**Background**

Owners of small private pools want the floor, walls and waterline cleaned without a hose to the filter plant. We need a tracked robotic pool cleaner that draws power from the poolside and collects dirt on board. One adult lowers it in, lifts it out and empties it. It sells in the middle of the market, so cost matters, but not above reliability.

**Goals**

- Clean a pool of up to 10 x 5 m, including walls and waterline, in a two hour cycle.
- Work down to 2.5 m, sealed to IP68.
- Hold 3 litres of leaves and sand, and keep back grains of 0.15 mm.
- Let the owner empty it without tools and without turning it over.
- Weigh no more than 8.5 kg dry.
- Take a 250 N pull on the carrying handle, up and back, as when it is hauled out full of water.
- Let worn brushes and tracks be changed with a screwdriver.

**Constraints**

- It must fit a 500 mm cube, with the handle folded or raised.
- The poolside supply exists already: 24 V and 4.1 A, 98 W in all. It comes through a floating two-core cord of 5.5 mm diameter, which carries no data.
- It lives in chlorinated water and dries in full sun.
- Volume is 20,000 a year.
- The maker is a plastics moulder with a hand assembly line. Its moulds can have slides, but no unscrewing cores. It does not weld plastics.

---

**What two hours and 98 W allow**

The largest pool has 50 m² of floor and, at 2.5 m deep, 30 x 2.5 = 75 m² of wall. With 328 mm of brush at 11.3 m/min the robot sweeps 3.7 m² a minute. That is about 445 m² in two hours, or three and a half times the surface. The surplus matters, because nothing on board measures position.

The supply gives 4.1 A. The pump gets 2.7 A and two track motors get 0.6 A each, 3.9 A together. The control board limits each track motor to 1.1 A and gives the pump only what they leave.

**Staying on a wall**

The pump throws its water out through the top, and the reaction presses the tracks to the wall. I estimate 8.5 m³/h, or 2.36 l/s. The outlet grille leaves about 10.5 cm² open, so the water leaves at 2.25 m/s and pushes with 2.36 x 2.25 = 5.3 N.

The robot must therefore be almost weightless in water. Without foam it would weigh about 1.5 kg there, or 15 N, and no track grips well enough for that. Six closed-cell floats of about 1.45 litres together bring it to an estimated 0.11 kg, or 1.1 N. A larger pump is the alternative, but the supply has no current left for one.

The wall must still offer a friction of 1.1 / 5.3 = 0.21 with an empty basket, leaving out the suction under the floor, which helps. Sand eats into that: 0.2 kg of it weighs 1.2 N under water and brings the need to 2.3 / 5.3 = 0.43. This is tight, as handbooks give rubber on wet concrete only about 0.45 to 0.75. With the rear brush on the waterline, its upper half, about 0.21 litre, loses 2.1 N of lift. That alone raises the need to 3.2 / 5.3 = 0.60 empty and 4.4 / 5.3 = 0.83 with the sand.

The five floats on the motor box and the side walls would not do alone: they leave 4.4 N, which asks for 4.4 / 5.3 = 0.83. The sixth, a block of 0.36 litres behind the inlet duct, takes off 3.3 N. Its lift acts 44 mm behind the robot's middle, and the 4.4 N by estimate about 35 mm behind it. What is left then acts (4.4 x 35 - 3.3 x 44) / 1.1 = 8 mm behind the middle, well between the wheels. An error of 10 mm in the estimate moves that by 40 mm, so a robot must be weighed under water to check the trim and set the amount of foam, as it still has to sink. The outlet sits at the rear and the robot climbs rear first, so the thrust acts near the leading end.

**Basket in front, motors behind**

A filter bag under the belly would be simple, but the owner would have to turn over a wet 7.5 kg machine. I put the basket under a hinged lid, in front of the motors. Its inside averages 217 x 158 x 127 mm; less the inlet riser, that is about 4.2 litres.

Water enters through a band across the underside and through both track covers. It rises past a rubber flap into the basket, leaves through 100 micron mesh, and then reaches the impeller. The flap keeps dirt in when the pump stops. A second flap under the floor covers ten slots and drains the hull as it is lifted.

The lid is clear polycarbonate. The basket is polypropylene, moulded over its wall meshes, with ribs behind the bars against the pressure on a clogged mesh.

**Three motors in one dry box**

Three separately sealed motors would need three housings and three cable entries. One box holds both gearmotors, the upright pump motor and the board. It has three shaft seals, one lid ring and two connectors, and it is changed whole.

At 2.5 m the water presses on the lid with 0.0245 MPa x 245 x 74 mm = 445 N, which pushes it against its seal. Twelve screws hold it. The box is glass-filled PBT, and its connector holes are tapped after moulding, since the moulds cannot unscrew.

The pump motor takes 65 W and delivers 0.165 N m at 2,800 rpm, or 48 W. A stainless flange carries its seal and leads some of the remaining 17 W to the water.

**From the motor down to the track**

The motors cannot lie on the rear axle, because the brush roller is there. A single pair of gears from motor to wheel would span 135 mm, and at this reduction the wheel's gear would have a radius of 112 mm, on a wheel of 41 mm. So a 23 tooth pinion drives a 55 tooth gear inside the hull. On the same axis an 18 tooth pinion drives the 36 tooth rear wheel through an idler, inside the track loop. The reduction is 4.78.

Each motor gives 0.4 N m at 200 rpm, so each rear wheel gets 1.9 N m at 42 rpm before losses. That is 45 N per track. Climbing takes 1.1 N in all with an empty basket; the rest covers brush drag, seals and wet bearings.

The most loaded teeth are on the 18 tooth pinion, with 53 N. Over 8 mm of width at module 2, with a form factor of 0.31, that is 11 MPa, or 21 MPa on a stall. The pinion is glass-filled PBT; the idler and large gear are acetal. Wheel and pinion journals run wet in acetal bushes, since ball bearings would sit in pool water.

**A track without a tensioner**

A tensioner would add a moving joint in sand. Each TPU track is instead moulded about 5.5 mm short and stretched on, for an estimated 17 N of tension. Ten of its 91 inner teeth engage the rear wheel.

At full motor torque the slack run would go loose. In normal use the track slips on the pool long before that. On a stall, though, 1.1 A still allows 0.8 N m, about 90 N at the track, and teeth may jump. A lower limit or a shorter track must be settled by stall tests.

The lower run dips 12 mm at a middle guide roller. The robot stands there and on its brush fins, and so turns easily when one track runs alone.

**Two rollers, two independent tracks**

A roller fixed to the wheels at both ends would lock the tracks together. Each roller is fast to one wheel and runs on an acetal pivot on the other. The right track turns the front roller, the left one the rear. Rollers are PVC pipe with cemented plugs, and EPDM brush sleeves are stretched over them.

**Lifting it out**

The handle swings on two 6 mm pins in the deck. With 250 N spread over an 80 mm hand, the bar's bending moment is about 14 N m. If the back half carried it alone, the stress would be about 15 MPa, where cool ASA yields at 40 to 50 MPa.

The pull passes through deck, shell, skirt and chassis, with four screws at each joint and under 100 N on any screw, about 1 MPa of shear round its thread. Its backward part, 110 N, goes into ribs that stand 8 mm up inside the shell.

**Mouldings, bought parts and cord**

At 20,000 a year nearly every plastic piece is injection moulded, with 2.5 mm typical walls and draft. Most outer pieces are ASA for the sun. Motors, seals, connectors, button, lamp and stainless screws are bought.

The cord has a TPU relief moulded on it, and a fork under the deck holds that by a collar, so a tug never reaches the plug. Loops of slack let both plugs be fitted with the top lifted aside.

**Assembly and service**

The foam block is glued behind the chassis' inlet duct first. The large gears and their drive pinions go in next, then the finished motor block. Motor pinions, idlers, rollers, wheels, tracks and covers follow, then the skirt and the finished top. Basket and lid come last.

A track comes off after three screws: two wheel caps and one cover. For a brush, both tracks come off, then the wheels at that end, and the roller comes out.

**Check against the brief**

The model below still lacks the basket's seals and mesh over drains and vents, and it can't be released until they are in.

- 10 x 5 m in two hours: the swept area suffices; real coverage is to be tested, because moves are timed and there are no encoders.
- Walls and waterline: missed at the waterline with sand, at 0.83; to be tested there with an empty basket, at 0.60, and below it, as the sum asks for 0.21 with an empty basket and 0.43 with 0.2 kg of sand, where a wet wall gives 0.45 to 0.75. Flow and trim are estimates, and a slippery wall or a basket heavy with sand may defeat it. Impeller and outlet must give more thrust from the same 65 W, and the buyer must say how much sand it has to carry up.
- 2.5 m and IP68: to be tested on the finished block.
- 3 litres: met, about 4.2 gross.
- 0.15 mm grains: missed. The 100 micron mesh stops them, but gaps of about 0.7 mm round the basket's inlet and about 1 mm at the top screen's four clips let sand past. So do two 5 mm drains in the skirt and four vent slots in lid and deck, which need fine mesh. How much gets past in all is to be tested. Soft seals must close both the inlet gap and the openings at the clips; their squeeze has to be tried out, as it makes basket and screen stiffer to fit.
- Emptying without tools or turning over: met; latch, lid, basket and screen open by hand.
- 8.5 kg dry: met on the estimate of 7.5 kg; to be weighed.
- 250 N on the handle: to be pull-tested; bar and screws hold by calculation, but the deck's pivot lugs must still be worked out.
- 500 mm cube: met, at 443 x 441 x 415 mm folded and about 460 mm high with the handle raised.
- Supply: met on current, 3.9 A running and limited to 4.1 A. At 3.9 A the 0.75 mm² cores lose about 0.2 V per metre of cord, so speed and thrust at full cord length are to be tested.
- Screwdriver service: met.
- Moulds and assembly: met, with no unscrewing cores and no welded joints.
- Chlorine and sun: not shown; chlorine attacks acetal and sunlight plain polycarbonate, so both need grades proven by ageing.
- Middle price: not costed; to be worked out before release.

design.py (build123d, millimetres) builds the pieces and their assembly, and ends with product, the parts list, where each made piece names the folder of its shop programs. Its other words: bodies: what moves as one, the first standing still; joins: how the copies of a body hold; joints: a tree, each at 0 in the pose drawn; after: joints that move first; holds_by: the pair that keeps a setting, or hand, or load; stops: copies that meet at the end of a range; couples: gears, screws, belts and cables; followers: pushed along until they touch; rolls: how it runs on the floor; cables: drawn only; order: each copy with the way it comes from, and how far; show: about six seconds of the product at work; comes_out: pulls right out; along: threaded on before the wire is fixed; limbs: a latch, tab or flap that bends as part of its piece; yearly: how many are made in a year; spec: the ratings, loads, sizes and flows of such a product; drives: what moves each axis. Part 1 of 3:

FILE: design.py
import math
from functools import cache
from itertools import accumulate

from build123d import *


# Mouldings and screws
WALL, DRAFT, SLIGHT = 2.5, 1, 0.6  # wall; degrees of draft on walls, and on ribs and bores
PILOT = {2.9: 2.3, 3.5: 2.8, 4.2: 3.3}  # cored holes for thread-forming screws
CLEAR = {2.9: 3.3, 3: 3.4, 3.5: 4, 4: 4.5, 4.2: 4.7}
CUP_D = 9.4  # well for a screw's head

# Side lines of the body: y, z and the radius of a bend
CROWN = ((-240, 234), (52, 314, 150), (240, 258))
CREASE = ((-240, 137), (48, 215, 150), (240, 210))
SILL = ((-240, 118), (-172, 118), (53, 180, 40), (182, 118), (240, 118))

# Half plans from nose to tail: x, y at the crown, the crease, the sill, and the foot of lid and deck
PLANS = (
    ((0, -178), (0, -205), (0, -193), (0, -169)),
    ((50, -177), (60, -204), (57, -192), (49, -168)),
    ((92, -172), (112, -197), (106, -186), (90, -163)),
    ((124, -158), (152, -181), (144, -171), (119, -150)),
    ((142, -131), (176, -152), (168, -146), (134, -127)),
    ((149, -95), (186, -110), (181, -108), (140, -94)),
    ((151, -45), (191, -50), (186, -50), (142, -45)),
    ((152, 15), (194, 20), (189, 20), (143, 15)),
    ((152, 65), (192, 70), (186, 69), (142, 65)),
    ((150, 112), (184, 120), (177, 116), (141, 108)),
    ((144, 150), (169, 165), (160, 153), (137, 140)),
    ((135, 173), (156, 192), (145, 177), (129, 157)),
    ((119, 180), (136, 202), (127, 186), (114, 163)),
    ((62, 184), (70, 206), (66, 189), (60, 167)),
    ((0, 185), (0, 207), (0, 190), (0, 168)),
)
CROWN_PLAN, CREASE_PLAN, SILL_PLAN, HOOD_PLAN = zip(*PLANS)
SEAMS = (2, 5, 10, 12)  # the rows at which nose, corners, sides and tail meet
SKIRT_WALL = 2.7
TOWERS = ((85, -147, 238), (70, 173, 267))  # x, y and top of the towers that carry the shell
SKIRT_SCREWS = ((140, -114, 131), (141.5, 145.4, 133.4))
DECK_SCREWS = ((115, 78, 299), (115, 149, 278))
LOCATORS, LOCATOR_H = (-80, 0, 90), 8  # y of the ribs that set the shell on the skirt, and their height over the crease
NOSE_LOCATORS, NOSE_LOCATOR_L = (1, 3, 4), 22  # the rows at which such ribs keep the shell from sliding back as the handle pulls
NOSE_DRAIN, NOSE_DRAIN_D = (30, -186), 5  # where the skirt is lowest, standing or carried

# Running gear
AXLE_Y, AXLE_Z = 162.5, 58
APEX_Y, APEX_Z = 53, 134
GUIDES = ((-65, 31.5), (0, 27))
WHEEL_R, GUIDE_R = 41.4, 22.3  # the track's inner face, on a wheel and over a guide roller
TRACK_X, TRACK_W, TRACK_BACK, RIB_H = 202.5, 29, 3, 1.7
TRACK_STRETCH = 0.9  # the track is moulded so much inside its wheels and its apex roller, and is taut on them
WHEEL_TEETH, TOOTH_W, TOOTH_H = 26, 12, 3
PITCH = math.tau * (WHEEL_R + TRACK_BACK / 2) / WHEEL_TEETH  # in the middle of the track's back, where it bends
HUB_X, RIM_W = 185, 24  # inner face and width of the wheels
JOURNAL_D, HEX_AF, BUSH_D, BUSH_L = 18, 10, 24, 17
CAP_R, CAP_X, CAP_RIBS = 43, 221.5, 36
ROLLER_X, PEG_X, PEG_L = 164.5, 164, 13
THRUST_X, PIVOT_R, PIVOT_FLANGE = HUB_X - BUSH_L - 0.9, 11.4, 1.6  # the face that keeps a wheel in its bush; the pivot in a roller's free end
TUBE_D, TUBE_WALL, TUBE_SEAT, TUBE_SEAT_L, TUBE_LEAD = 63, 1.9, 59.8, 14, 0.8  # 63 mm PVC pipe, bored for its plugs
BRUSH_R, SLEEVE_R, SLIT_R, SLEEVE_BORE = 58, 33.2, 40, 61.6  # the sleeves are stretched on the tube
CENTRE_L, END_L, REAR_L = 192, 68, 164
FINS, END_FINS, END_TWIST = 20, 16, 33
POST_D, POST_X, POST_L, POST_NOSE, GUIDE_W = 16, 198, 9, 4, 13  # the guide rollers' journals
COVER_X, COVER_WALL, COVER_RIM_X = 219, 2.2, 210
COVER_SCREW, COVER_POST_X, POST_BORE = (0, 80), 209, 23
COVER_CREASE, COVER_LEAN = ((-116, 74), (110, 25)), 4
SIDE_INLET, INLET_BARS = ((53, 10), (68, 30), (100, 30), (111, 10)), (72, 84, 96)

# Chassis
FLOOR_Z, WEB_X, FRAME_X, EAR_R, ARCH_R = 16, 171, 184, 39, 62
TUB_PLAN = ((WEB_X, -130), (WEB_X, 112), (163, 114), (140, 165))
EAR_X = 167.4  # inner face of the ears at the top
TROUGH = ((52, FLOOR_Z), (62, 32), (86, 32), (90, FLOOR_Z))  # suction band
INTAKE_X, INTAKE_Y, INTAKE_Z = 62, (-12, 21), 160
FLAP_L, FLAP_W, FLAP_T, FLAP_PEGS, FLAP_EDGE, PEG_D = 128, 42, 1.5, (-48, 0, 48), 5, 4
DRAIN_Y, DRAIN_SLOTS, DRAIN_W, DRAIN_PITCH = -40, 10, 8.5, 12  # the drain flap's pegs, and the grid that carries it against the suction

# Gears of each side: pinion and gear inside the chassis; drive pinion, idler and wheel inside the track
MODULE, GEAR_W, GEAR_X = 2, 8, 137
PINION_TEETH, GEAR_TEETH, DRIVE_TEETH, IDLER_TEETH, RING_TEETH = 23, 55, 18, 42, 36
PINION_FLAT, PINION_SEAT = 3, 3.4
DRIVE_BUSH_L = HUB_X - GEAR_X - GEAR_W - 1

# Motor block
BLOCK_Y, BOX_Z, SHOULDER_Z, PUMP_Z = 113, 138, 215, 240
MOTOR_Z = APEX_Z + math.sqrt((MODULE * (PINION_TEETH + GEAR_TEETH) / 2) ** 2 - (BLOCK_Y - APEX_Y) ** 2)
BOX_X, BOX_Y, BOX_WALL, TOWER_X = 121.5, 36, 3, 37
BOX_FLANGE, BOX_FLANGE_T, BOX_LID_T, SCREW_LINE = 10, 3.5, 4, 6.5
BOX_SCREWS = [(x, s * (BOX_Y + SCREW_LINE)) for x in (-75, -25, 25, 75) for s in (-1, 1)] + [(s * (BOX_X + SCREW_LINE), y) for y in (-30, 30) for s in (-1, 1)]
MOUNTS = [(x, s * (BOX_Y + SCREW_LINE)) for x in (-90, 90) for s in (-1, 1)]
GASKET_D, GASKET_LINE = 2.5, 1
MOTOR_X, PAD_T, GEARMOTOR_PAD, SEAL_BOSS, GEARMOTOR_PILOT_L = 117, 4.5, 48, 6, 3
SHAFT_D, MOTOR_PILOT, MOTOR_PCD = 8, 22, 36
FLANGE_D, FLANGE_T, FLANGE_HUB, FLANGE_EDGE, HUB_D, SHAFT_HOLE = 54, 4, 9, 0.5, 26, 9
SPIGOT_D, SPIGOT_L, PILOT_SEAT, PILOT_SEAT_Z = 26, PAD_T - 0.1, MOTOR_PILOT + 0.06, 2
SEAL_D, SEAL_W, RING_D, RING_CORD = 19, 7, 45, 2  # lip seal 8 x 19 x 7, O-ring 45 x 2
GEARMOTOR_D, GEARMOTOR_L, PUMP_D, PUMP_L = 45, 75, 60, 88
PORTS, PORT_Z = ((62, 136), (62, 90)), 220  # M8 connectors: supply, panel
PORT_D, PORT_L, PORT_H, PORT_RING, PLUG_D, PLUG_H = 12, 9, 12, 1.5, 9.8, 36
BOARD_X, BOARD_Z, BOARD_L, BOARD_W, BOARD_T = 73, 146, 84, 60, 1.6
BOARD_HOLES = [(x, y) for x in (-37, 37) for y in (-25, 25)]
LEAD_Y = 27.5  # the channels beside the gearmotors
SOCKETS = {"supply": (12, 24), "pump": (-23, 24), "left": (-24, -24.5), "right": (-8, -24.5), "panel": (22, -24.5)}
IMPELLER_Z, IMPELLER_R, IMPELLER_HUB, BLADES, BLADE_WRAP = 263, 33, 24, 3, 105
NOSE_PITCH, TAIL_PITCH, BLADE_EDGE = 24, 41, 0.5  # cambered blades, half as thick at nose and tail
STUB_D, STUB_FLAT = 6, 2.2

# Floats: at 50 g a litre they leave 0.11 kg under water, and the centre of buoyancy about 3 mm above that of mass
FLOAT_X, FLOAT_Y, FLOAT_SIZE = 115, 97, (66, 102, 50)
FLAT_FLOAT_SIZE, SIDE_FLOAT_Y, SIDE_FLOAT_Z, REAR_FLOAT_Z = (104, 88, 17), -10, 178, 197
INLET_FLOAT_SIZE, INLET_FLOAT_Z = (112, 83, 40), 104

# Lid, deck and what stands on them
HOOD_H, HOOD_LEAN = 16, 4
SLOPE_ANGLE = math.degrees(math.atan2(CROWN[1][1] - CROWN[0][1], CROWN[1][0] - CROWN[0][0]))
DECK_ANGLE = math.degrees(math.atan2(CROWN[2][1] - CROWN[1][1], CROWN[2][0] - CROWN[1][0]))
HINGE_Y, HINGE_Z, KNUCKLE_R, KNUCKLES, HINGE_PIN = 64, 322, 5.5, (54, 66, 91, 104), 4
LID_BACK, DECK_FRONT, LID_OPEN, LID_STOP_Y = 57.5, 60, 110, 71.7
LID_PANEL = ((0, -133), (50, -131), (80, -117), (93, -85), (96, -30), (96, 25), (92, 43), (78, 47), (0, 47))
LID_PANEL_DEPTH, LID_SCOOP, KNUCKLE_SEAM = 3.5, (-65, 25), 75
LID_VENT, DECK_VENT = ((117, 119.5), (43, 51)), ((45, 51), (73, 75.5))  # x and y of the slots that let the air out as it sinks
LATCH_X, LATCH_TIP, LATCH_S, LATCH_BACK, LATCH_TOP, LATCH_BOW, TONGUE_X = 58, -134, -122.5, -104, 16, 2, 34
TONGUE_T, TONGUE_LEAN, NECK_T, NECK_N, HOOK = 1.6, 4, 0.85, 5.5, 1.6  # the tongue bends in its neck, and its hook lies straight under it
LATCH_SCREW, LATCH_SEAT, CATCH_N, LATCH_TURN = (44, -109), 5, -13, 5
OUTLET_R, OUTLET_Z, GRILLE_R, THROAT_R, THROAT_L, DUCT_R, DUCT_Z = 40, 324, 37, 33.3, 9, 34.1, 268
PANEL_X, PANEL_Y, PANEL_W, PANEL_L, PANEL_T = 77, 114, 70, 60, 0.8
BUTTON, LAMP, BUSHING_D = (20, -14), (-21, 14), 12
CORD_X, CORD_Y, CORD_Z, CORD_D, RELIEF_D, RELIEF_L, RELIEF_SEAM = 77, 156, 303, 5.5, 8.4, 62, 50
CORD_BOSS_D, RECESS_D, RECESS_H = 18, 24.5, 2
CORD_HOLE, CLAMP_Y, CLAMP_Z, CLAMP_T, COLLAR_L = 12.4, 142.5, 290, 3, 4.5

# Handle, in its own plane: outer and inner edge from foot to middle
PIVOT_Y, PIVOT_Z, HANDLE_ANGLE, HANDLE_SWING, HANDLE_T, PIVOT_PIN = 106, 319, 40, 55, 14, 6
FOOT_X, POST_H = 125, 7
LUG_X, PIVOT_L = (128.5, 136.5), 14  # the deck's lugs stand inside the feet
HANDLE_EDGES = (((143, -18), (125, -18)), ((143, 8), (125, 8)), ((142, 36), (124, 33)), ((139, 68), (120, 58)), ((133, 96), (114, 79)),
                ((120, 119), (108, 90)), ((105, 134), (99, 96)), ((84, 137), (82, 99)), ((45, 139), (45, 101)), ((0, 140), (0, 102)))
HANDLE_SCREWS, GRIP_SCREW = ((133.5, 24), (119, 98)), (56, 115)
VENTS, VENT_D = ((28, 132), (84, 129)), 4
GRIP_EDGE = ((105, 86), (104, 104), (98, 117), (86, 122), (45, 125), (0, 126))
LEG_SCOOP = (128.5, 12, 38, 7.5)  # x, both ends and floor of the step inside each leg

# Basket, on the slope of the crown: s runs up the slope, n out of it
BASKET_Y, TRAY_N, TRAY_BACK = -45, -10.5, 54
BASKET_X, BASKET_HALF, BASKET_TOP, BASKET_Z, BASKET_WALL, BASKET_DRAFT = 114, 85, 285, 150, 2, 3
BASKET_CORNERS = ((320, 14.5), (285, 13), (235, 11), (BASKET_Z, 6))  # height and radius
RIM_N, SCREEN_T, SCREEN_S, MESH_T = -8.5, 2.5, 88, 0.3
WINDOW_W, WINDOW_L, BAR_W = 49, 78, 6
CLIP_S, CLIP_W, CLIP_L, HOLD_X, HOLD_S = 56, 12, 11, 58, 83
RAIL_X, RAIL_H = 90, 3
TAB_X, TAB_L, TAB_T, MESH_LAP, MESH_R, WALL_WINDOWS = 15, 7, 1.6, 5, 1.5, (4, 4, 5, 5)
RISER_Z, INLET_Y = 176, 20
BAIL_S, BAIL_N, BAIL_X, BAIL_W, BAIL_T, BAIL_L, BAIL_TAIL = 9, -4.5, 117.3, 7, 4, 88, 7.5
BAIL_PIN, BAIL_EYE = 3, 2.94
SNAP_S, SNAP_W, SNAP_T, SNAP_BITE, SNAP_TURN = 72, 6, 1.1, 0.5, 6  # the catches that hold the handles flat

X, Y, Z = Vector(1, 0, 0), Vector(0, 1, 0), Vector(0, 0, 1)
SIDES = (1, -1)
CUT, KEEP = Mode.SUBTRACT, Mode.INTERSECT


def tan(degrees):
    return math.tan(math.radians(degrees))


def polar(r, degrees):
    return r * math.cos(math.radians(degrees)), r * math.sin(math.radians(degrees))


def level(line, y):
    """The height of a side line at y, its bends taken as sharp."""
    a, b = next((a, b) for a, b in zip(line, line[1:]) if y <= b[0])
    return a[1] + (b[1] - a[1]) * (y - a[0]) / (b[0] - a[0])


SLOPE = Plane((0, BASKET_Y, level(CROWN, BASKET_Y)), X, (0, *polar(1, 90 + SLOPE_ANGLE)))
PANEL = Plane((PANEL_X, PANEL_Y, level(CROWN, PANEL_Y) + HOOD_H), X, (0, *polar(1, 90 + DECK_ANGLE)))
HANDLE = Plane((0, PIVOT_Y, PIVOT_Z), X, (0, *polar(1, 90 + HANDLE_ANGLE)))


def rod(at, way, d, length, draft=0.0):
    """A boss, pin or hole: d at its start, narrowing by the draft."""
    plane = Plane(at, z_dir=way)
    if draft:
        return Solid.make_cone(d / 2, d / 2 - length * tan(draft), length, plane)
    return Solid.make_cylinder(d / 2, length, plane)


def pilot(at, way, screw, depth):
    """The cored hole for a thread-forming screw."""
    return rod(at, way, PILOT[screw] + 0.1, depth, SLIGHT)


def frame(x0, x1, y0, y1, z, r=0.0):
    wire = Wire.make_polygon([(x0, y0, z), (x1, y0, z), (x1, y1, z), (x0, y1, z)])
    return Face(wire).fillet_2d(r, wire.vertices()).outer_wire() if r > 0 else wire


def block(xs, ys, zs, r=0.0, draft=0.0):
    """A pad, rib or pocket: its sizes hold at the first z, and it narrows toward the second."""
    (x0, x1), (y0, y1), (z0, z1) = sorted(xs), sorted(ys), zs
    base, e = frame(x0, x1, y0, y1, z0, r), abs(z1 - z0) * tan(draft)
    if not draft:
        return Solid.extrude(Face(base), (0, 0, z1 - z0))
    return Solid.make_loft([base, frame(x0 + e, x1 - e, y0 + e, y1 - e, z1, r and max(r - e, 0.3))], True)


def bar(points, x0, x1):
    """An outline in y and z, drawn along x."""
    return Solid.extrude(Face(Wire.make_polygon([(x0, y, z) for y, z in points])), (x1 - x0, 0, 0))


def turned(profile):
    """An outline in radius and z, turned about z."""
    return Solid.revolve(Face(Wire.make_polygon([(r, 0, z) for r, z in profile])), 360, Axis.Z)


def hexagon(across, z0, z1, draft=0.0):
    ends = [Wire.make_polygon([(*polar(a / math.sqrt(3), 60 * k), z) for k in range(6)]) for a, z in ((across, z0), (across - 2 * abs(z1 - z0) * tan(draft), z1))]
    return Solid.make_loft(ends, True) if draft else Solid.extrude(Face(ends[0]), (0, 0, z1 - z0))


def meeting(a, ra, b, rb):
    """The point ra from a and rb from b, to the right of the line from a to b."""
    span = math.dist(a, b)
    u, v = polar(ra, bearing(a, b) - math.degrees(math.acos((ra ** 2 + span ** 2 - rb ** 2) / (2 * ra * span))))
    return a[0] + u, a[1] + v


def bearing(a, b):
    return math.degrees(math.atan2(b[1] - a[1], b[0] - a[0]))


def around(shape, count, start=0.0):
    return [shape.rotate(Axis.Z, start + 360 * k / count) for k in range(count)]


def both(*shapes):
    """Features of the right side, with their twins on the left."""
    return [*shapes, *(s.mirror(Plane.YZ) for s in shapes)]


def twins(places):
    return [(s * x, *rest) for x, *rest in places for s in SIDES]


def under(line, drop=0.0):
    """All that lies under a side line."""
    corners = [(p[0], p[1] - drop) for p in line] + [(line[-1][0], -60), (line[0][0], -60)]
    face = Face(Wire.make_polygon([(-260, y, z) for y, z in corners]))
    for y, z, r in (p for p in line if len(p) > 2):
        face = face.fillet_2d(r - drop, [min(face.vertices(), key=lambda v: abs(v.Y - y) + abs(v.Z - z + drop))])
    return Solid.extrude(face, (520, 0, 0))


def inset(half, d):
    points = [Vector(-half[1][0], half[1][1]), *map(Vector, half), Vector(-half[-2][0], half[-2][1])]
    ways = [((p - a).normalized() + (b - p).normalized()).normalized() for a, p, b in zip(points, points[1:], points[2:])]
    return [(p.X - t.Y * d, p.Y + t.X * d) for p, t in zip(points[1:], ways)]


def ring(half, z, like, seams=SEAMS):
    """The closed curve through a half plan and its mirror image: nose, corners, sides and tail, tangent where they meet."""
    whole = lambda h: [Vector(x, y, z) for x, y in (*h, *[(-x, y) for x, y in h[-2:0:-1]])]
    points, model, count = whole(half), whole(like), 2 * len(half) - 2
    chord = lambda k: (points[(k + 1) % count] - points[k % count]).normalized()
    bend = lambda k: ((model[(k + 1) % count] - model[k % count]).normalized() - (model[k % count] - model[(k - 1) % count]).normalized()).length + 0.05
    way = lambda k: (chord(k - 1) * bend(k + 1) + chord(k) * bend(k - 1)).normalized()
    stops, edges = [*seams, *(count - k for k in seams[::-1]), count + seams[0]], []
    for a, b in zip(stops, stops[1:]):
        steps = [0, *accumulate((model[(k + 1) % count] - model[k % count]).length for k in range(a, b))]
        pace = lambda k: (points[(k + 1) % count] - points[k % count]).length / (steps[k - a + 1] - steps[k - a])
        edges.append(Edge.make_spline([points[k % count] for k in range(a, b + 1)], [way(a) * pace(a), way(b) * pace(b - 1)], parameters=steps, scale=False))
    return Wire(edges)


def flank(plan_a, line_a, plan_b, line_b, d, zs, rise=0.0):
    """The ruled wall from one plan on its side line to another, set in by d and carried on to the two heights."""
    rings = []
    for z in zs:
        half = []
        for a, b, p, q in zip(plan_a, plan_b, inset(plan_a, d), inset(plan_b, d)):
            t = (z - level(line_a, a[1])) / (level(line_b, b[1]) + rise - level(line_a, a[1]))
            half.append((p[0] + (q[0] - p[0]) * t, p[1] + (q[1] - p[1]) * t))
        rings.append(ring(half, z, plan_a))
    return Solid.make_loft(rings, True)


def top_edges(body, rise):
    """The rim of a body that ends at the crown, so much higher."""
    return [e for e in body.edges() if abs((e @ 0.5).X) + abs((e @ 0.5).Y) > 140 and (e @ 0.5).Z > level(CROWN, (e @ 0.5).Y) + rise - 7]


def wraps(wheels):
    """For wheels (y, z, r) in a loop: the angles at which a belt meets and leaves each."""
    spans = [math.degrees(math.atan2(b[1] - a[1], b[0] - a[0]) - math.acos((a[2] - b[2]) / math.dist(a[:2], b[:2]))) for a, b in zip(wheels, [*wheels[1:], wheels[0]])]
    return [(spans[k - 1], spans[k - 1] + (spans[k] - spans[k - 1]) % 360) for k in range(len(wheels))]


def loop(wheels, x, out=0.0):
    """The outline round those wheels, in the plane at x."""
    arcs = [[Vector(x, y + polar(r + out, a)[0], z + polar(r + out, a)[1]) for a in (a0, (a0 + a1) / 2, a1)] for (y, z, r), (a0, a1) in zip(wheels, wraps(wheels))]
    return Wire([e for a, b in zip(arcs, arcs[1:] + arcs[:1]) for e in (Edge.make_three_point_arc(*a), Edge.make_line(a[2], b[0]))])


def hull(wheels, x0, x1, out=0.0, draft=0.0):
    if draft:
        return Solid.make_loft([loop(wheels, x0, out), loop(wheels, x1, out - abs(x1 - x0) * tan(draft))], True)
    return Solid.extrude(Face(loop(wheels, x0, out)), (x1 - x0, 0, 0))


def cup(x, y, floor, d, depth=30):
    """A screw's well, open upward: its hollow (d = 0) or what lies d further out."""
    return rod((x, y, floor + WALL - d), Z, CUP_D + 1.6 * d, depth + d, -DRAFT)


# Shell and skirt


@cache
def tray(d):
    """The recess under the lid, grown by d."""
    with BuildPart() as p:
        add(flank(HOOD_PLAN, CROWN, inset(HOOD_PLAN, -1), CROWN, 3.5 - d, (215, 325), rise=25))
        add(block((-200, 200), (-220, TRAY_BACK + d - 1.5), (210, 330), draft=-DRAFT), mode=KEEP)
        add(SLOPE * block((-200, 200), (-200, 200), (TRAY_N - d, 60)), mode=KEEP)
    return p.part


@cache
def shell_body(d):
    with BuildPart() as p:
        add(flank(CREASE_PLAN, CREASE, CROWN_PLAN, CROWN, d * 1.05, (135, 315)))
        add(under(CROWN, d * 1.04), mode=KEEP)
        if not d:
            fillet(top_edges(p.part, 0), 3)
        add(tray(d), mode=CUT)
        add(both(*(cup(x, y, z, d) for x, y, z in TOWERS + DECK_SCREWS)), mode=CUT)
    return p.part


def latch_point(n, back=0.0):
    """s and n on the front of the latch's web, which lies along its way round the hinge."""
    return LATCH_S - n * tan(TONGUE_LEAN) + back, n


def latch_slot():
    """A funnel in the tray's floor: its front leads the hook in, and the hook catches under it."""
    s = latch_point(CATCH_N)[0] - 0.3
    return SLOPE * bar(((s, CATCH_N - 1), (s, CATCH_N + 0.6), (s - 1.5, TRAY_N + 0.5), (s + 7, TRAY_N + 0.5), (s + 5.5, CATCH_N - 1)), -TONGUE_X - 1.5, TONGUE_X + 1.5)


LOCK = SLOPE.from_local_coords((BAIL_X + 3.2, 0, BAIL_N + BAIL_T / 2 + 0.9))  # where the basket's handles hook under the shell


def lock_windows():
    return both(block((LOCK.X - 0.1, BAIL_X + BAIL_W + 0.6), (LOCK.Y - 3.3, LOCK.Y + 3.3), (LOCK.Z, LOCK.Z - 15), draft=-3.5))


@cache
def make_shell():
    post = BAIL_X + BAIL_W + 0.4
    with BuildPart() as p:
        add(shell_body(0))
        add(shell_body(WALL), mode=CUT)
        add(under(CREASE), mode=CUT)
        add(basket_body(-1, top=60), mode=CUT)
        add(block((-106, 106), (74, 161), (255, 330), 12, -DRAFT), mode=CUT)  # way for duct and cables
        add(both(*(rod((x, y, z - 1), Z, CLEAR[d], 5) for d, screws in ((4.2, TOWERS), (3.5, DECK_SCREWS)) for x, y, z in screws)), mode=CUT)
        add(latch_slot(), mode=CUT)
        add(both(block((110, post + 0.6), (BASKET_Y - 13, BASKET_Y + 18), (LOCK.Z - 20, LOCK.Z), 1),
                 *(block((121, 133), (y, y + 44), (255, 305), 3) for y in (-112, -14))), mode=CUT)  # water from the top screen
        add(both(block((post, post + 3.6), (LOCK.Y - 3.3, LOCK.Y + 3.3), (LOCK.Z - 10, LOCK.Z + WALL), draft=DRAFT), block((LOCK.X, post + 1), (LOCK.Y - 3, LOCK.Y + 3), (LOCK.Z, LOCK.Z + WALL))))
        add(lock_windows(), mode=CUT)
        add(rod((0, HINGE_Y - 2, 306), Z, 6, 3))  # sprue pip
    return p.part


def tub_plan(d, z):
    """The chassis' wall at height z, set in by d; its sides are upright outside and drafted inside."""
    lean = (180 - z) * tan(DRAFT) + d
    side = d * (1 + (180 - z) * tan(SLIGHT) / WALL)
    points = [Vector(0, TUB_PLAN[0][1]), *map(Vector, TUB_PLAN), Vector(0, TUB_PLAN[-1][1])]
    inward = [Z.cross(b - a).normalized() for a, b in zip(points, points[1:])]
    walls = [(n, n.dot(a) + e) for n, a, e in zip(inward, points, (lean, side, lean, lean, lean))]
    half = [((c * m.Y - e * n.Y) / n.cross(m).Z, (e * n.X - c * m.X) / n.cross(m).Z) for (n, c), (m, e) in zip(walls, walls[1:])]
    return Wire.make_polygon([(x, y, z) for x, y in half + [(-x, y) for x, y in half[::-1]]])


def tower(x, y, top, d):
    """A tower's hollow shaft, set in by d; it widens downward in stages of 2.5 and 1.5 degrees."""
    radii = accumulate((25 * tan(2.5 - k % 2) for k in range(6)), initial=5.8 - 0.85 * d)
    side = [(r, -25 * k) for k, r in enumerate(radii)]
    return turned([(0, 0), *side, (0, side[-1][1])]).moved(Pos(x, y, top - 15 - d))


@cache
def skirt_body(d):
    with BuildPart() as p:
        add(flank(CREASE_PLAN, CREASE, SILL_PLAN, SILL, d * 1.03, (110, 222)))
        add(under(SILL, -d * 1.05), mode=CUT)
        add(both(*(cup(x, y, z, WALL - min(d, WALL), 16) for x, y, z in SKIRT_SCREWS)))
        add([tower(x, y, z, SKIRT_WALL - d) for x, y, z in twins(TOWERS)], mode=CUT)
    return p.part


def skirt_opening():
    with BuildPart() as p:
        add(Solid.make_loft([tub_plan(2.2, 110), tub_plan(2.2, 200)], True))
        add(block((-200, 200), (-104, 200), (105, 205), draft=-DRAFT), mode=KEEP)
        x, y, z = SKIRT_SCREWS[1]
        add(both(block((x - 7.3, x + 30), (y - 7.3, y + 30), (115, 205), 7, DRAFT)), mode=CUT)
    return p.part


@cache
def make_skirt():
    with BuildPart() as ribs:
        for y in LOCATORS:
            add(both(block((176, 200), (y - 1, y + 1), (level(SILL, y) - 4, level(CREASE, y) + LOCATOR_H), draft=SLIGHT)))
        for row in NOSE_LOCATORS:
            x, y = CREASE_PLAN[row]
            place = Pos(x, y) * Rot(0, 0, bearing(inset(CREASE_PLAN, 1)[row], (x, y)))
            add(both(place * block((-NOSE_LOCATOR_L, 5), (-1, 1), (level(SILL, y) - 4, level(CREASE, y) + LOCATOR_H), draft=SLIGHT)))
        add(skirt_body(SKIRT_WALL / 2), mode=KEEP)
        add(flank(CREASE_PLAN, CREASE, CROWN_PLAN, CROWN, WALL + 0.4, (135, 315)) + under(CREASE), mode=KEEP)
    with BuildPart() as p:
        add(skirt_body(0))
        tail = CREASE_PLAN[-1][1]
        add(block((-6.5, 6.5), (tail - 1.5, tail), (level(CREASE, tail) + 1, level(CREASE, tail) - 2.2), draft=SLIGHT))  # pad for the gate
        add(under(CREASE), mode=KEEP)
        add(skirt_body(SKIRT_WALL), mode=CUT)
        add(skirt_opening(), mode=CUT)
        with BuildPart() as towers:
            add([post for x, y, z in twins(TOWERS) for post in (tower(x, y, z, 0), rod((x, y, z), -Z, 9, 16, -DRAFT))])
            add(under(SILL, -1.5), mode=CUT)
            add([hollow for x, y, z in twins(TOWERS) for hollow in (tower(x, y, z, SKIRT_WALL), pilot((x, y, z), -Z, 4.2, 20))], mode=CUT)
        add(ribs.part)
        add(both(*(rod((x, y, z - 1), Z, CLEAR[4.2], 5) for x, y, z in SKIRT_SCREWS)), mode=CUT)
        add(both(rod((*NOSE_DRAIN, level(SILL, NOSE_DRAIN[1]) - 1), Z, NOSE_DRAIN_D, 5)), mode=CUT)
    return p.part


# Chassis

FRAME = ((-AXLE_Y, AXLE_Z, EAR_R), (*GUIDES[1], 12.5), (AXLE_Y, AXLE_Z, EAR_R), (APEX_Y, APEX_Z, 20))
BUSHES = ((-AXLE_Y, AXLE_Z), (AXLE_Y, AXLE_Z), (APEX_Y, APEX_Z))
IDLER = meeting(BUSHES[2], MODULE * (DRIVE_TEETH + IDLER_TEETH) / 2, BUSHES[1], MODULE * (IDLER_TEETH + RING_TEETH) / 2)
POSTS = (*((y, z, POST_X) for y, z in GUIDES), (*IDLER, HUB_X - 0.3))  # y, z and the x of the shoulder


def trough(d, x=200):
    (y0, z0), (y1, z1), (y2, _), (y3, _) = TROUGH
    run0, run1 = (y1 - y0) / (z1 - z0), (y3 - y2) / (z1 - z0)
    return bar(((y0 - 10 * run0 - 1.2 * d, z0 - 10), (y1 - 0.6 * d, z1 + d), (y2 + 0.8 * d, z1 + d), (y3 + 10 * run1 + d, z0 - 10)), -x, x)


def chimney(d):
    duct = block((-INTAKE_X - d, INTAKE_X + d), (INTAKE_Y[0] - d, INTAKE_Y[1] + d), (INTAKE_Z + (WALL - d), 10), 5 + d, -DRAFT)
    return duct.chamfer(1.4, None, duct.edges().group_by(Axis.Z)[-1]) if d == WALL else duct  # leads the basket on


@cache
def tub(d):
    with BuildPart() as p:
        add(Solid.make_loft([tub_plan(d, FLOOR_Z + d), tub_plan(d, 190)], True))
        add([hull(((s * AXLE_Y, AXLE_Z, ARCH_R), (s * (AXLE_Y - 4), -20, ARCH_R)), -200, 200, d) for s in SIDES], mode=CUT)
        add(trough(d), mode=CUT)
        add(block((-INTAKE_X - 10 - d, INTAKE_X + 10 + d), (INTAKE_Y[0] - 8 - d, TROUGH[1][0] + 8), (TROUGH[1][1] + d, 10), 8 + d, -10), mode=CUT)
        add(chimney(d), mode=CUT)
        add([rod((x, BLOCK_Y + y, BOX_Z - BOX_LID_T - 16 + d), -Z, 7 + 1.7 * d, 95, -1.2) for x, y in MOUNTS if y < 0], mode=CUT)
    return p.part


def outboard():
    """All beyond the inner face of the right ear."""
    return Solid.extrude(Face(Wire.make_polygon([(EAR_X + (110 - z) * tan(SLIGHT), -240, z) for z in (-40, 240)] + [(300, -240, 240), (300, -240, -40)])), (0, 480, 0))


def side_frame():
    """The right wall's ears, rim, bush housings and posts."""
    with BuildPart() as p:
        add(hull(FRAME, 165, FRAME_X, 0.15, 2))
        add(hull(FRAME, WEB_X, FRAME_X + 1, -3, -DRAFT), mode=CUT)
        for y, z in BUSHES:
            add(rod((WEB_X - 1, y, z), X, BUSH_D + 6, HUB_X - 2.5 - WEB_X + 1, DRAFT))
        for y, z in BUSHES[:2]:
            spoke = Plane((WEB_X - 1, y, z), Y, X)
            add([spoke * rib for rib in around(block((BUSH_D / 2 + 1.5, EAR_R - 1.5), (-0.9, 0.9), (0, 10), draft=SLIGHT), 4, 135 if y < 0 else -45)[:2]])
        end = POST_X + POST_L
        for y, z, x in POSTS:
            add(rod((WEB_X - 1, y, z), X, POST_D + 4, x - WEB_X + 1, SLIGHT))
            add(rod((x, y, z), X, POST_D, end - x, SLIGHT))
            add(rod((end, y, z), X, POST_D - 0.8, POST_NOSE, 3))
            add(rod((end + POST_NOSE + 0.5, y, z), -X, POST_D - 4, end + POST_NOSE + 0.5 - WEB_X, SLIGHT), mode=CUT)
        add([Plane((WEB_X - 1, *IDLER), Y, X) * rib for rib in around(block((POST_D / 2, 26), (-0.9, 0.9), (0, 12), draft=SLIGHT), 4, 10)])
        add(rod((WEB_X - 1, *COVER_SCREW), X, 10, COVER_POST_X - WEB_X + 1, DRAFT))
        add([rod((COVER_POST_X, *COVER_SCREW), -X, CLEAR[3.5] + 1, POST_BORE, SLIGHT), pilot((COVER_POST_X - POST_BORE, *COVER_SCREW), -X, 3.5, COVER_POST_X - POST_BORE - WEB_X)], mode=CUT)
        add(outboard(), mode=KEEP)
        add(bar(((TROUGH[0][0] - 4, 8), *TROUGH, (TROUGH[3][0] + 2, 8)), 160, 200), mode=CUT)
        add(tub(WALL), mode=CUT)
    return p.part


def bush_seats():
    seats = []
    for y, z in BUSHES:
        seats += [rod((HUB_X, y, z), -X, BUSH_D + 0.2, 20, SLIGHT), Plane((HUB_X, y, z), Z, X) * block((0, BUSH_D / 2 + 4), (-1.8, 1.8), (0, -10), draft=SLIGHT)]
    return seats


@cache
def make_chassis():
    with BuildPart() as bosses:
        add(both(*(rod((x, y, z), -Z, 9, 45, -DRAFT) for x, y, z in SKIRT_SCREWS)))
        add([rod((x, BLOCK_Y + y, BOX_Z - BOX_LID_T), -Z, 8, 15, -DRAFT) for x, y in MOUNTS])
        add(tub(WALL / 2), mode=KEEP)
    with BuildPart() as p:
        add(tub(0))
        add(under(SILL), mode=KEEP)
        add(tub(WALL), mode=CUT)
        add(both(side_frame()))
        add(bosses.part)
        add(both(*bush_seats()), mode=CUT)
        add(both(*(cup(x, y, z + 0.2, WALL + 0.2, 16) for x, y, z in SKIRT_SCREWS), *(pilot((x, y, z), -Z, 4.2, deep) for (x, y, z), deep in zip(SKIRT_SCREWS, (31, 14.2)))), mode=CUT)
        add([pilot((x, BLOCK_Y + y, BOX_Z - BOX_LID_T), -Z, 3.5, 12.3) for x, y in MOUNTS], mode=CUT)
        slots = [(k - (DRAIN_SLOTS - 1) / 2) * DRAIN_PITCH for k in range(DRAIN_SLOTS)]
        add([block((x - DRAIN_W / 2, x + DRAIN_W / 2), (DRAIN_Y - 8, DRAIN_Y + FLAP_EDGE - FLAP_W + 5), (FLOOR_Z - 1, FLOOR_Z + 4), 2) for x in slots], mode=CUT)  # quick drain
        add([rod((x, DRAIN_Y, FLOOR_Z), Z, PEG_D, WALL) for x in FLAP_PEGS], mode=CUT)
        add(rod((0, DRAIN_Y + 11, FLOOR_Z), -Z, 6, 3))  # sprue pip
    return p.part


@cache
def make_flap():
    with BuildPart() as p:
        with BuildSketch():
            with Locations((0, FLAP_EDGE - FLAP_W / 2)):
                RectangleRounded(FLAP_L, FLAP_W, 5)
        extrude(amount=FLAP_T)
        r, neck = PEG_D / 2 - 0.05, FLAP_T + WALL
        with Locations([(x, 0) for x in FLAP_PEGS]):  # barbed studs, pulled through the wall
            add(turned(((0, FLAP_T), (r, FLAP_T), (r, neck), (r + 0.7, neck), (r + 0.7, neck + 0.5), (1, neck + 4), (0, neck + 4))))
    return p.part


# Tracks, wheels and rollers; round pieces are built along z, which points outboard from the wheels' inner face

TRACK_WHEELS = ((-AXLE_Y, AXLE_Z, WHEEL_R), *((y, z, GUIDE_R) for y, z in GUIDES), (AXLE_Y, AXLE_Z, WHEEL_R), (APEX_Y, APEX_Z, GUIDE_R))
TRACK_LOOP = tuple((y, z, r if (y, z) in GUIDES else r - TRACK_STRETCH) for y, z, r in TRACK_WHEELS)
TRACK_TEETH = round(loop(TRACK_WHEELS, 0, TRACK_BACK / 2).length / PITCH)  # stretched, they have the wheels' pitch


def track_teeth():
    """y, z and outward angle of each tooth, spaced evenly along the middle of the back, and for each wheel the angle of a tooth that lies in the middle of its wrap."""
    runs = []
    for k, ((y, z, r), (a0, a1)) in enumerate(zip(TRACK_LOOP, wraps(TRACK_LOOP))):
        ahead = TRACK_LOOP[(k + 1) % len(TRACK_LOOP)]
        arc = math.radians(a1 - a0) * (r + TRACK_BACK / 2)
        runs.append((y, z, r, a0, arc, arc + math.sqrt(math.dist((y, z), ahead[:2]) ** 2 - (r - ahead[2]) ** 2)))
    length = sum(run[-1] for run in runs)
    step, start, teeth, phases = length / TRACK_TEETH, 0, [], []
    for y, z, r, a0, arc, run in runs:
        phases.append(a0 + math.degrees((round((start + arc / 2) / step) * step - start) / (r + TRACK_BACK / 2)))
        for k in range(math.ceil(start / step - 1e-6), math.ceil((start + run) / step - 1e-6)):
            s = k * step - start
            a = a0 + math.degrees(min(s, arc) / (r + TRACK_BACK / 2))
            on, off = polar(r, a), polar(max(s - arc, 0), a + 90)
            teeth.append((y + on[0] + off[0], z + on[1] + off[1], a))
        start += run
    return teeth, phases


TEETH, (FRONT_PHASE, _, _, REAR_PHASE, _) = track_teeth()


@cache
def make_track():
    rib = bar(((TRACK_BACK - 0.8, -2.6), (TRACK_BACK + RIB_H, -1.7), (TRACK_BACK + RIB_H, 1.7), (TRACK_BACK - 0.8, 2.6)), -TRACK_W / 2, TRACK_W / 2)
    tooth = bar(((0.8, -2.4), (0.8, 2.4), (-TOOTH_H, 1.3), (-TOOTH_H, -1.3)), -TOOTH_W / 2, TOOTH_W / 2)
    with BuildPart() as p:
        add(hull(TRACK_LOOP, -TRACK_W / 2, TRACK_W / 2, TRACK_BACK))
        add(hull(TRACK_LOOP, -TRACK_W / 2, TRACK_W / 2), mode=CUT)
        add([Pos(0, y, z) * Rot(a, 0, 0) * s for y, z, a in TEETH for s in (rib, tooth)])
    return p.part


def spur_outline(teeth, z=0.0, less=0.0):
    """Involute teeth of 20 degrees with 0.4 of backlash a pair, set in by less; the first tooth lies on x."""
    pitch = MODULE * teeth / 2
    base, root, tip = pitch * math.cos(math.radians(20)), pitch - 1.25 * MODULE - less, pitch + MODULE - less
    unwound = lambda r: math.tan(a := math.acos(min(base / r, 1))) - a
    half = lambda r: math.degrees((math.pi * MODULE / 2 - 0.2) / (2 * pitch) + unwound(pitch) - unwound(r + less) - less / r)
    edges = []
    for k in range(teeth):
        at = lambda r, side, n=k: Vector(*polar(r, 360 * n / teeth + side * half(r)), z)
        edges += [Edge.make_three_point_arc(at(root, -1), at(pitch - less, -1), at(tip, -1)), Edge.make_line(at(tip, -1), at(tip, 1)),
                  Edge.make_three_point_arc(at(tip, 1), at(pitch - less, 1), at(root, 1)), Edge.make_line(at(root, 1), at(root, -1, k + 1))]
    return Wire(edges)


def drafted_teeth(teeth, z0, z1):
    """A toothed disc that narrows from z0 to z1."""
    return Solid.make_loft([spur_outline(teeth, z0), spur_outline(teeth, z1, abs(z1 - z0) * tan(SLIGHT))], True)


def rim_inside(teeth):
    return MODULE * (teeth / 2 - 1.25) - 2.6


def peg_socket(floor, end, bore, top):
    """What is cut from a hollow journal: the socket for a hexagon peg, the screw's hole and the way to it."""
    return [hexagon(HEX_AF + 0.15, floor, end - 1, -SLIGHT), rod((0, 0, floor), Z, CLEAR[4.2], WALL), rod((0, 0, floor + WALL), Z, bore, top - floor - WALL, -SLIGHT)]


WHEEL_WEB = (GEAR_W + 0.7, TRACK_X - TOOTH_W / 2 - 0.5 - HUB_X)


@cache
def make_wheel():
    """Inboard of its web is the gear that drives it at the rear, outboard the rim with gaps for the track's teeth."""
    end, floor, (low, high), r = PEG_X - PEG_L + 0.6 - HUB_X, PEG_X - HUB_X, WHEEL_WEB, WHEEL_R
    gap = lambda z, e: Wire.make_polygon([(r + 1, -3.1 - e, z), (r + 1, 3.1 + e, z), (r - TOOTH_H - 0.2 - e, 1.8 + e, z), (r - TOOTH_H - 0.2 - e, -1.8 - e, z)])
    with BuildPart() as p:
        add(drafted_teeth(RING_TEETH, low, 0))
        add(rod((0, 0, 0), Z, 2 * rim_inside(RING_TEETH), low, DRAFT), mode=CUT)
        add(turned(((0, low), (r + 0.05, low), (r - 0.15, RIM_W), (r - TOOTH_H - 1.6, RIM_W), (r - TOOTH_H - 1.8, high), (0, high))))
        add(around(Solid.make_loft([gap(high, 0), gap(RIM_W + 1, 0.16)], True), WHEEL_TEETH), mode=CUT)
        add(rod((0, 0, 0), -Z, JOURNAL_D, -end, SLIGHT))
        add(rod((0, 0, 0), Z, JOURNAL_D + 4, low, -DRAFT))
        add(around(block((JOURNAL_D / 2 + 1, rim_inside(RING_TEETH) + 1), (-0.8, 0.8), (low + 1, 2), draft=SLIGHT), 6))
        chamfer(p.edges().sort_by(Axis.Z)[0], 0.6)
        add(peg_socket(floor, end, 12, RIM_W), mode=CUT)
        add(rod((0, 0, WALL), Z, JOURNAL_D - 1, high, -DRAFT), mode=CUT)
    return p.part


@cache
def make_wheel_cap():
    """Its skirt shuts the wheel's gaps, so that the track's teeth can't walk out."""
    foot, face, lip = PEG_X + WALL - HUB_X, CAP_X - HUB_X, TRACK_X + TRACK_W / 2 + 0.6 - HUB_X
    with BuildPart() as p:
        with BuildSketch(Plane.XZ) as s:
            Polygon((CLEAR[4.2] / 2, foot), (5.7, foot), (6.3, face - WALL), (WHEEL_R - 2.9, face - WALL), (WHEEL_R - 2.6, RIM_W + 0.2), (WHEEL_R - 0.35, RIM_W + 0.2), (WHEEL_R - 0.15, lip),
                    (CAP_R, lip), (CAP_R - 0.1, face), (4.75, face), (4.2, foot + WALL), (CLEAR[4.2] / 2, foot + WALL), align=None)
            fillet(s.vertices().group_by(Axis.Y)[-1].sort_by(Axis.X)[-1], 3)
        revolve(axis=Axis.Z)
        with BuildSketch(Plane.XY.offset(face)):
            with PolarLocations(28.5, CAP_RIBS):
                Trapezoid(3.2, 17, 87, rotation=90)
        extrude(amount=-1, mode=CUT)
    return p.part

def bush(length):
    bore, r, e = JOURNAL_D / 2 + 0.15, BUSH_D / 2 + 0.14, tan(SLIGHT)
    top, seat, end = -0.5, -2.5, -0.5 - length
    with BuildPart() as p:
        add(turned(((bore + 0.5, top), (r + 4, top), (r + 4, seat), (r + seat * e, seat), (r + (end + 0.6) * e, end + 0.6), (r + end * e - 0.6, end), (bore + end * e, end), (bore + (top - 0.5) * e, top - 0.5))))
        add(block((r - 1, r + 2.5), (-1.55, 1.55), (seat + 0.5, -9.5), draft=SLIGHT))
    return p.part


@cache
def make_bush():
    return bush(BUSH_L)


@cache
def make_drive_bush():
    return bush(DRIVE_BUSH_L)


@cache
def make_guide_roller():
    """It runs wet on its post, and is the same either way round."""
    r, bore, hub = GUIDE_R - TOOTH_H, POST_D / 2 + 0.05, POST_L / 2 - 0.2
    half = ((bore, 0), (bore + 0.05, hub - 0.4), (bore + 0.45, hub), (bore + 2.3, hub), (bore + 2.5, WALL / 2), (r - 2.5, WALL / 2), (r - 2.3, GUIDE_W / 2), (r - 0.6, GUIDE_W / 2), (r, GUIDE_W / 2 - 0.6), (r + 0.07, 0))
    with BuildPart() as p:
        add(turned((*half, *((u, -z) for u, z in half[-2:0:-1]))))
    return p.part


@cache
def make_roller_tube():
    with BuildPart() as p:
        with BuildSketch():
            Circle(TUBE_D / 2)
            Circle(TUBE_D / 2 - TUBE_WALL, mode=CUT)
        extrude(amount=ROLLER_X - WALL, both=True)
        chamfer(p.edges().filter_by(GeomType.CIRCLE).group_by(SortBy.RADIUS)[-1], TUBE_LEAD)  # leads the brushes on
        add([rod((0, 0, s * (ROLLER_X - WALL)), Z * -s, TUBE_SEAT, TUBE_SEAT_L) for s in SIDES], mode=CUT)
    return p.part


PLUG_FACE, PLUG_FLOOR = ROLLER_X - HUB_X, PEG_X - PEG_L - HUB_X


def plug_disc():
    """Flange and spigot of a roller's end; three holes let water in and out."""
    face, r = PLUG_FACE, TUBE_SEAT / 2 - 0.03
    with BuildPart() as p:
        add(turned(((0, face), (TUBE_D / 2 - 0.2, face), (TUBE_D / 2 - 0.2, face - WALL), (r, face - WALL), (r - 0.14, face - 14), (r - 0.8, face - 15), (r - 2, face - 15), (r - 2.3, face - WALL), (0, face - WALL))))
        add(around(block((PIVOT_R - 1, r - 1.2), (-0.8, 0.8), (face - 1, face - 13), draft=SLIGHT), 6))
        add(around(rod((21, 0, face), -Z, 8, WALL), 3, 30), mode=CUT)
    return p.part


def peg_cup():
    """The cup that takes a wheel's journal, with the peg that turns it; its rim bears on the bush's inner end."""
    top, floor, peg, r = THRUST_X - HUB_X, PLUG_FLOOR, PEG_X - HUB_X, JOURNAL_D / 2
    with BuildPart() as p:
        add(turned(((0, floor), (r - 0.22, floor), (r - 0.03, top - 0.5), (r + 0.45, top), (PIVOT_R, top), (PIVOT_R, PLUG_FACE), (PIVOT_R - 0.17, floor - WALL + 0.6), (PIVOT_R - 0.8, floor - WALL), (0, floor - WALL))))
        add(hexagon(HEX_AF + 0.2, floor, peg, SLIGHT))
        add(pilot((0, 0, peg), -Z, 4.2, 20), mode=CUT)
    return p.part


@cache
def make_roller_plug():
    """The driven end of a roller."""
    with BuildPart() as p:
        add(plug_disc())
        add(rod((0, 0, PLUG_FACE), -Z, JOURNAL_D + 2, 20), mode=CUT)
        add(peg_cup())
    return p.part


@cache
def make_idle_plug():
    """The free end of a roller: it runs on the other track's pivot."""
    face, low, bore = PLUG_FACE, PLUG_FLOOR - WALL + 1, PIVOT_R + 0.15
    with BuildPart() as p:
        add(plug_disc())
        add(rod((0, 0, face), -Z, 2 * (bore + 2.4), face - low, SLIGHT))
        add(turned(((0, face), (bore + 0.5, face), (bore, face - 0.5), (bore - 0.17, low), (0, low))), mode=CUT)
    return p.part


@cache
def make_roller_pivot():
    """It is screwed to a wheel, keeps it in its bush, and carries a roller's free end."""
    top = THRUST_X - HUB_X
    with BuildPart() as p:
        add(peg_cup())
        add(rod((0, 0, top), -Z, 2 * PIVOT_R + 6, PIVOT_FLANGE))
        add(rod((0, 0, top), -Z, JOURNAL_D + 0.9, 0.5, 44), mode=CUT)
        add(rod((0, 0, top - 0.5), -Z, JOURNAL_D - 0.06, 1.2, SLIGHT), mode=CUT)
    return p.part


def brush_section(fins):
    with BuildSketch() as s:
        Circle(SLEEVE_R)
        with PolarLocations(0, fins):
            Polygon((SLEEVE_R - 1, -1.1), (BRUSH_R, -0.6), (BRUSH_R, 0.6), (SLEEVE_R - 1, 1.1), align=None)
    return s.sketch.face()


def straight_brush(length, slits):
    """A finned sleeve; every other fin is slit at the second set of places."""
    with BuildPart() as p:
        extrude(brush_section(FINS), length / 2, both=True)
        add(rod((0, 0, -length / 2), Z, SLEEVE_BORE, length), mode=CUT)
        for turn, places in enumerate(slits):
            add([cut for z in places for cut in around(block((SLIT_R, BRUSH_R + 1), (-2, 2), (z - 1.6, z + 1.6)), FINS // 2, turn * 360 / FINS)], mode=CUT)
    return p.part


@cache
def make_centre_brush():
    return straight_brush(CENTRE_L, ((-80, -24, 0, 24, 80), (-40, 0, 40)))


@cache
def make_rear_brush():
    return straight_brush(REAR_L, ((-54, 0, 54), (-27, 27)))


def end_brush(hand):
    with BuildPart() as p:
        add(Solid.extrude_linear_with_rotation(brush_section(END_FINS), (0, 0, 0), (0, 0, END_L), hand * END_TWIST))
        add(rod((0, 0, -1), Z, SLEEVE_BORE, END_L + 2), mode=CUT)
        add(turned(((SLIT_R, END_L / 2 - 1.7), (BRUSH_R + 2, END_L / 2 - 1.7), (BRUSH_R + 2, END_L / 2 + 1.7), (SLIT_R, END_L / 2 + 1.7))), mode=CUT)
    return p.part


@cache
def make_right_brush():
    return end_brush(-1)


@cache
def make_left_brush():
    return end_brush(1)


def cover_facet():
    """The plane of the cover's lower facet; its z points outboard."""
    (y0, z0), (y1, z1) = COVER_CREASE
    along = Vector(0, y1 - y0, z1 - z0).normalized()
    return Plane((COVER_X, y0, z0), along, X - X.cross(along) * tan(COVER_LEAN))


@cache
def cover_body(d):
    low = cover_facet()
    guide = Vector(COVER_X, *GUIDES[0])
    guide -= X * low.to_local_coords(guide).Z
    with BuildPart() as p:
        add(hull(TRACK_WHEELS, COVER_RIM_X - d, COVER_X - d, -1 - d, DRAFT))
        add(Plane.YZ * block((-AXLE_Y + 22 + d, AXLE_Y - 22 - d), (-20, 200), (200, 225), draft=DRAFT), mode=KEEP)
        add([rod((200, s * AXLE_Y, AXLE_Z), X, 2 * (CAP_R + 0.6 + d), 25, -DRAFT) for s in SIDES], mode=CUT)
        (y0, z0), (y1, z1), (y2, _), (y3, _) = SIDE_INLET
        notch = lambda x, e: Wire.make_polygon([(x, y0 - 7.5 - 1.25 * e, 0), (x, y1 - e / 2, z1 + e), (x, y2 + 0.6 * e, z1 + e), (x, y3 + 5.5 + 1.15 * e, 0)])
        add(Solid.make_loft([notch(200, d), notch(225, d + 25 * tan(DRAFT))], True), mode=CUT)
        add(low * block((-99, 399), (-99, 199), (-d, 40)), mode=CUT)
        for at, way in ((Vector(COVER_X, APEX_Y, APEX_Z), X), (guide, low.z_dir)):
            add(Plane(at - way * d, z_dir=way) * turned(((0, -2.2), (12, -2.2), (19.5, 0.6), (0, 0.6))), mode=CUT)
        add(rod((COVER_POST_X + WALL + 1 - d, *COVER_SCREW), X, 7.4 + 1.6 * d, 12, -DRAFT), mode=CUT)
    return p.part


@cache
def make_right_cover():
    end = POST_X + POST_L
    seats = [*((y, z, POST_D - 0.4) for y, z, _ in POSTS), (APEX_Y, APEX_Z, POST_D + 1)]
    with BuildPart() as sockets:  # they steady the posts' ends and keep rollers and idler on
        add([rod((end + 0.1, y, z), X, d + 3.6, 14, -DRAFT) for y, z, d in seats])
        add([rod((end, y, z), X, d, 14, 3) for y, z, d in seats], mode=CUT)
        add(cover_body(COVER_WALL / 2) + block((200, COVER_RIM_X), (-90, 120), (0, 150)), mode=KEEP)
    with BuildPart() as p:
        add(cover_body(0))
        add(cover_body(COVER_WALL), mode=CUT)
        add(sockets.part)
        add([Plane.YZ * block((y - 1.1, y + 1.1), (SIDE_INLET[1][1] + 1, 15), (COVER_RIM_X, COVER_X - 2.5), draft=DRAFT) for y in INLET_BARS])
        add(rod((COVER_POST_X, *COVER_SCREW), X, 10.9, WALL + 1, -DRAFT))
        add(rod((COVER_POST_X, *COVER_SCREW), X, CLEAR[3.5], 5), mode=CUT)
    return p.part


@cache
def make_left_cover():
    with BuildPart() as p:
        add(make_right_cover())
        mirror(about=Plane.YZ, mode=Mode.REPLACE)
    return p.part


# Gears


def spur_wheel(teeth, hub_d):
    """Toothed rim, web in the middle, and ribs."""
    inner = rim_inside(teeth)
    with BuildPart() as p:
        extrude(Face(spur_outline(teeth)), GEAR_W, dir=Z)
        for face, way in ((0, 1), (GEAR_W, -1)):
            with BuildSketch(Plane.XY.offset(face)):
                Circle(inner)
                Circle(hub_d / 2, mode=CUT)
                with PolarLocations(inner / 2, 6):
                    Rectangle(inner + 1, 1.6, mode=CUT)
            extrude(amount=way * 2.6, taper=2, mode=CUT)
    return p.part


def flatted(d, flat, z0, z1, draft=0.0, twin=False):
    """A round of d with a flat toward x, and its twin opposite; its sizes hold at z0."""
    return rod((0, 0, z0), Z if z1 > z0 else -Z, d, abs(z1 - z0), draft) & block((-flat if twin else -d, flat), (-d, d), (z0, z1), draft=draft)


@cache
def make_pinion():
    with BuildPart() as p:
        add(spur_wheel(PINION_TEETH, 14))
        add(rod((0, 0, 0), -Z, 14, PINION_SEAT, DRAFT))
        add(flatted(SHAFT_D + 0.02, PINION_FLAT + 0.01, GEAR_W - 3, -PINION_SEAT, twin=True), mode=CUT)
        add(rod((0, 0, -PINION_SEAT), Z, SHAFT_D + 1, 0.6, 45), mode=CUT)
        add(rod((0, 0, 0), Z, CLEAR[4], GEAR_W), mode=CUT)
    return p.part


@cache
def make_gear():
    """Its peg turns the drive pinion, and its hub bears on the end of the bush."""
    with BuildPart() as p:
        add(spur_wheel(GEAR_TEETH, JOURNAL_D + 5))
        add(rod((0, 0, 0), Z, JOURNAL_D, GEAR_W - 3, 2), mode=CUT)
        add(hexagon(HEX_AF + 0.2, GEAR_W, GEAR_W + PEG_L, SLIGHT))
        add(pilot((0, 0, GEAR_W + PEG_L), -Z, 4.2, 20), mode=CUT)
    return p.part


DRIVE_FLOOR = GEAR_X + GEAR_W + PEG_L - HUB_X


@cache
def make_drive_pinion():
    """Inboard its journal, outboard the seat on which the apex roller runs free."""
    end, seat = DRIVE_FLOOR - PEG_L + 0.3, POST_X - HUB_X
    with BuildPart() as p:
        add(drafted_teeth(DRIVE_TEETH, 0, GEAR_W))
        add(rod((0, 0, GEAR_W), -Z, 2 * rim_inside(DRIVE_TEETH), GEAR_W - WALL, DRAFT), mode=CUT)
        add(rod((0, 0, 0), -Z, JOURNAL_D, -end, SLIGHT))
        add([rod((0, 0, 0), Z, POST_D + 3.2, seat, DRAFT), rod((0, 0, seat), Z, POST_D, POST_L + 1, SLIGHT)])
        chamfer([p.edges().sort_by(Axis.Z)[k] for k in (0, -1)], 0.5)
        add(peg_socket(DRIVE_FLOOR, end, 11, RIM_W), mode=CUT)
    return p.part


@cache
def make_idler():
    length = POST_X + POST_L - 0.2 - HUB_X
    with BuildPart() as p:
        add(spur_wheel(IDLER_TEETH, POST_D + 5.5))
        add(rod((0, 0, GEAR_W), Z, POST_D + 5.4, length - GEAR_W, SLIGHT))
        add([rod((0, 0, 0), Z, POST_D + 0.2, length, SLIGHT), rod((0, 0, 0), Z, POST_D + 1, 0.5, 45)], mode=CUT)
    return p.part


# Motor block, built about the pump's axis


@cache
def box_body(d):
    with BuildPart() as p:
        add(block((-BOX_X + d, BOX_X - d), (-BOX_Y + d, BOX_Y - d), (BOX_Z, PUMP_Z + BOX_WALL - d), 10 - d, DRAFT))
        step = [(TOWER_X - d, -50, SHOULDER_Z - d), (130, -50, SHOULDER_Z - d), (130, -50, 260), (TOWER_X - d - 50 * tan(DRAFT), -50, 260)]
        add(both(Solid.extrude(Face(Wire.make_polygon(step)), (0, 100, 0))), mode=CUT)
    return p.part


PUMP_SEAT = Plane((0, 0, PUMP_Z + PAD_T), X, Z)
GEARMOTOR_SEATS = [Plane((s * (MOTOR_X + PAD_T), 0, MOTOR_Z), Y, X * s) for s in SIDES]
MOTOR_HOLES = [polar(MOTOR_PCD / 2, 45 + 90 * k) for k in range(4)]


def seat_holes(bore):
    """Through a motor's pad: the bore and the four screws' holes."""
    return [rod((0, 0, SEAL_BOSS), -Z, bore, SEAL_BOSS + PAD_T + 0.5), *(rod((x, y, 1), -Z, CLEAR[4], PAD_T + 1.5) for x, y in MOTOR_HOLES)]


def duct_guide():
    """One of four blades that centre the deck's duct on the impeller as the top is lowered."""
    r, roof = DUCT_R + 2.25, PUMP_Z + BOX_WALL - 1
    side = ((31, roof), (46, roof), (r + 5, DUCT_Z + 12), (r + 3.2, DUCT_Z + 12), (r + 0.1, DUCT_Z + 6), (r, DUCT_Z - 2))
    return bar(side, -2, 2) & block((-1.2, 1.2), (20, 60), (roof, DUCT_Z + 13), draft=SLIGHT)
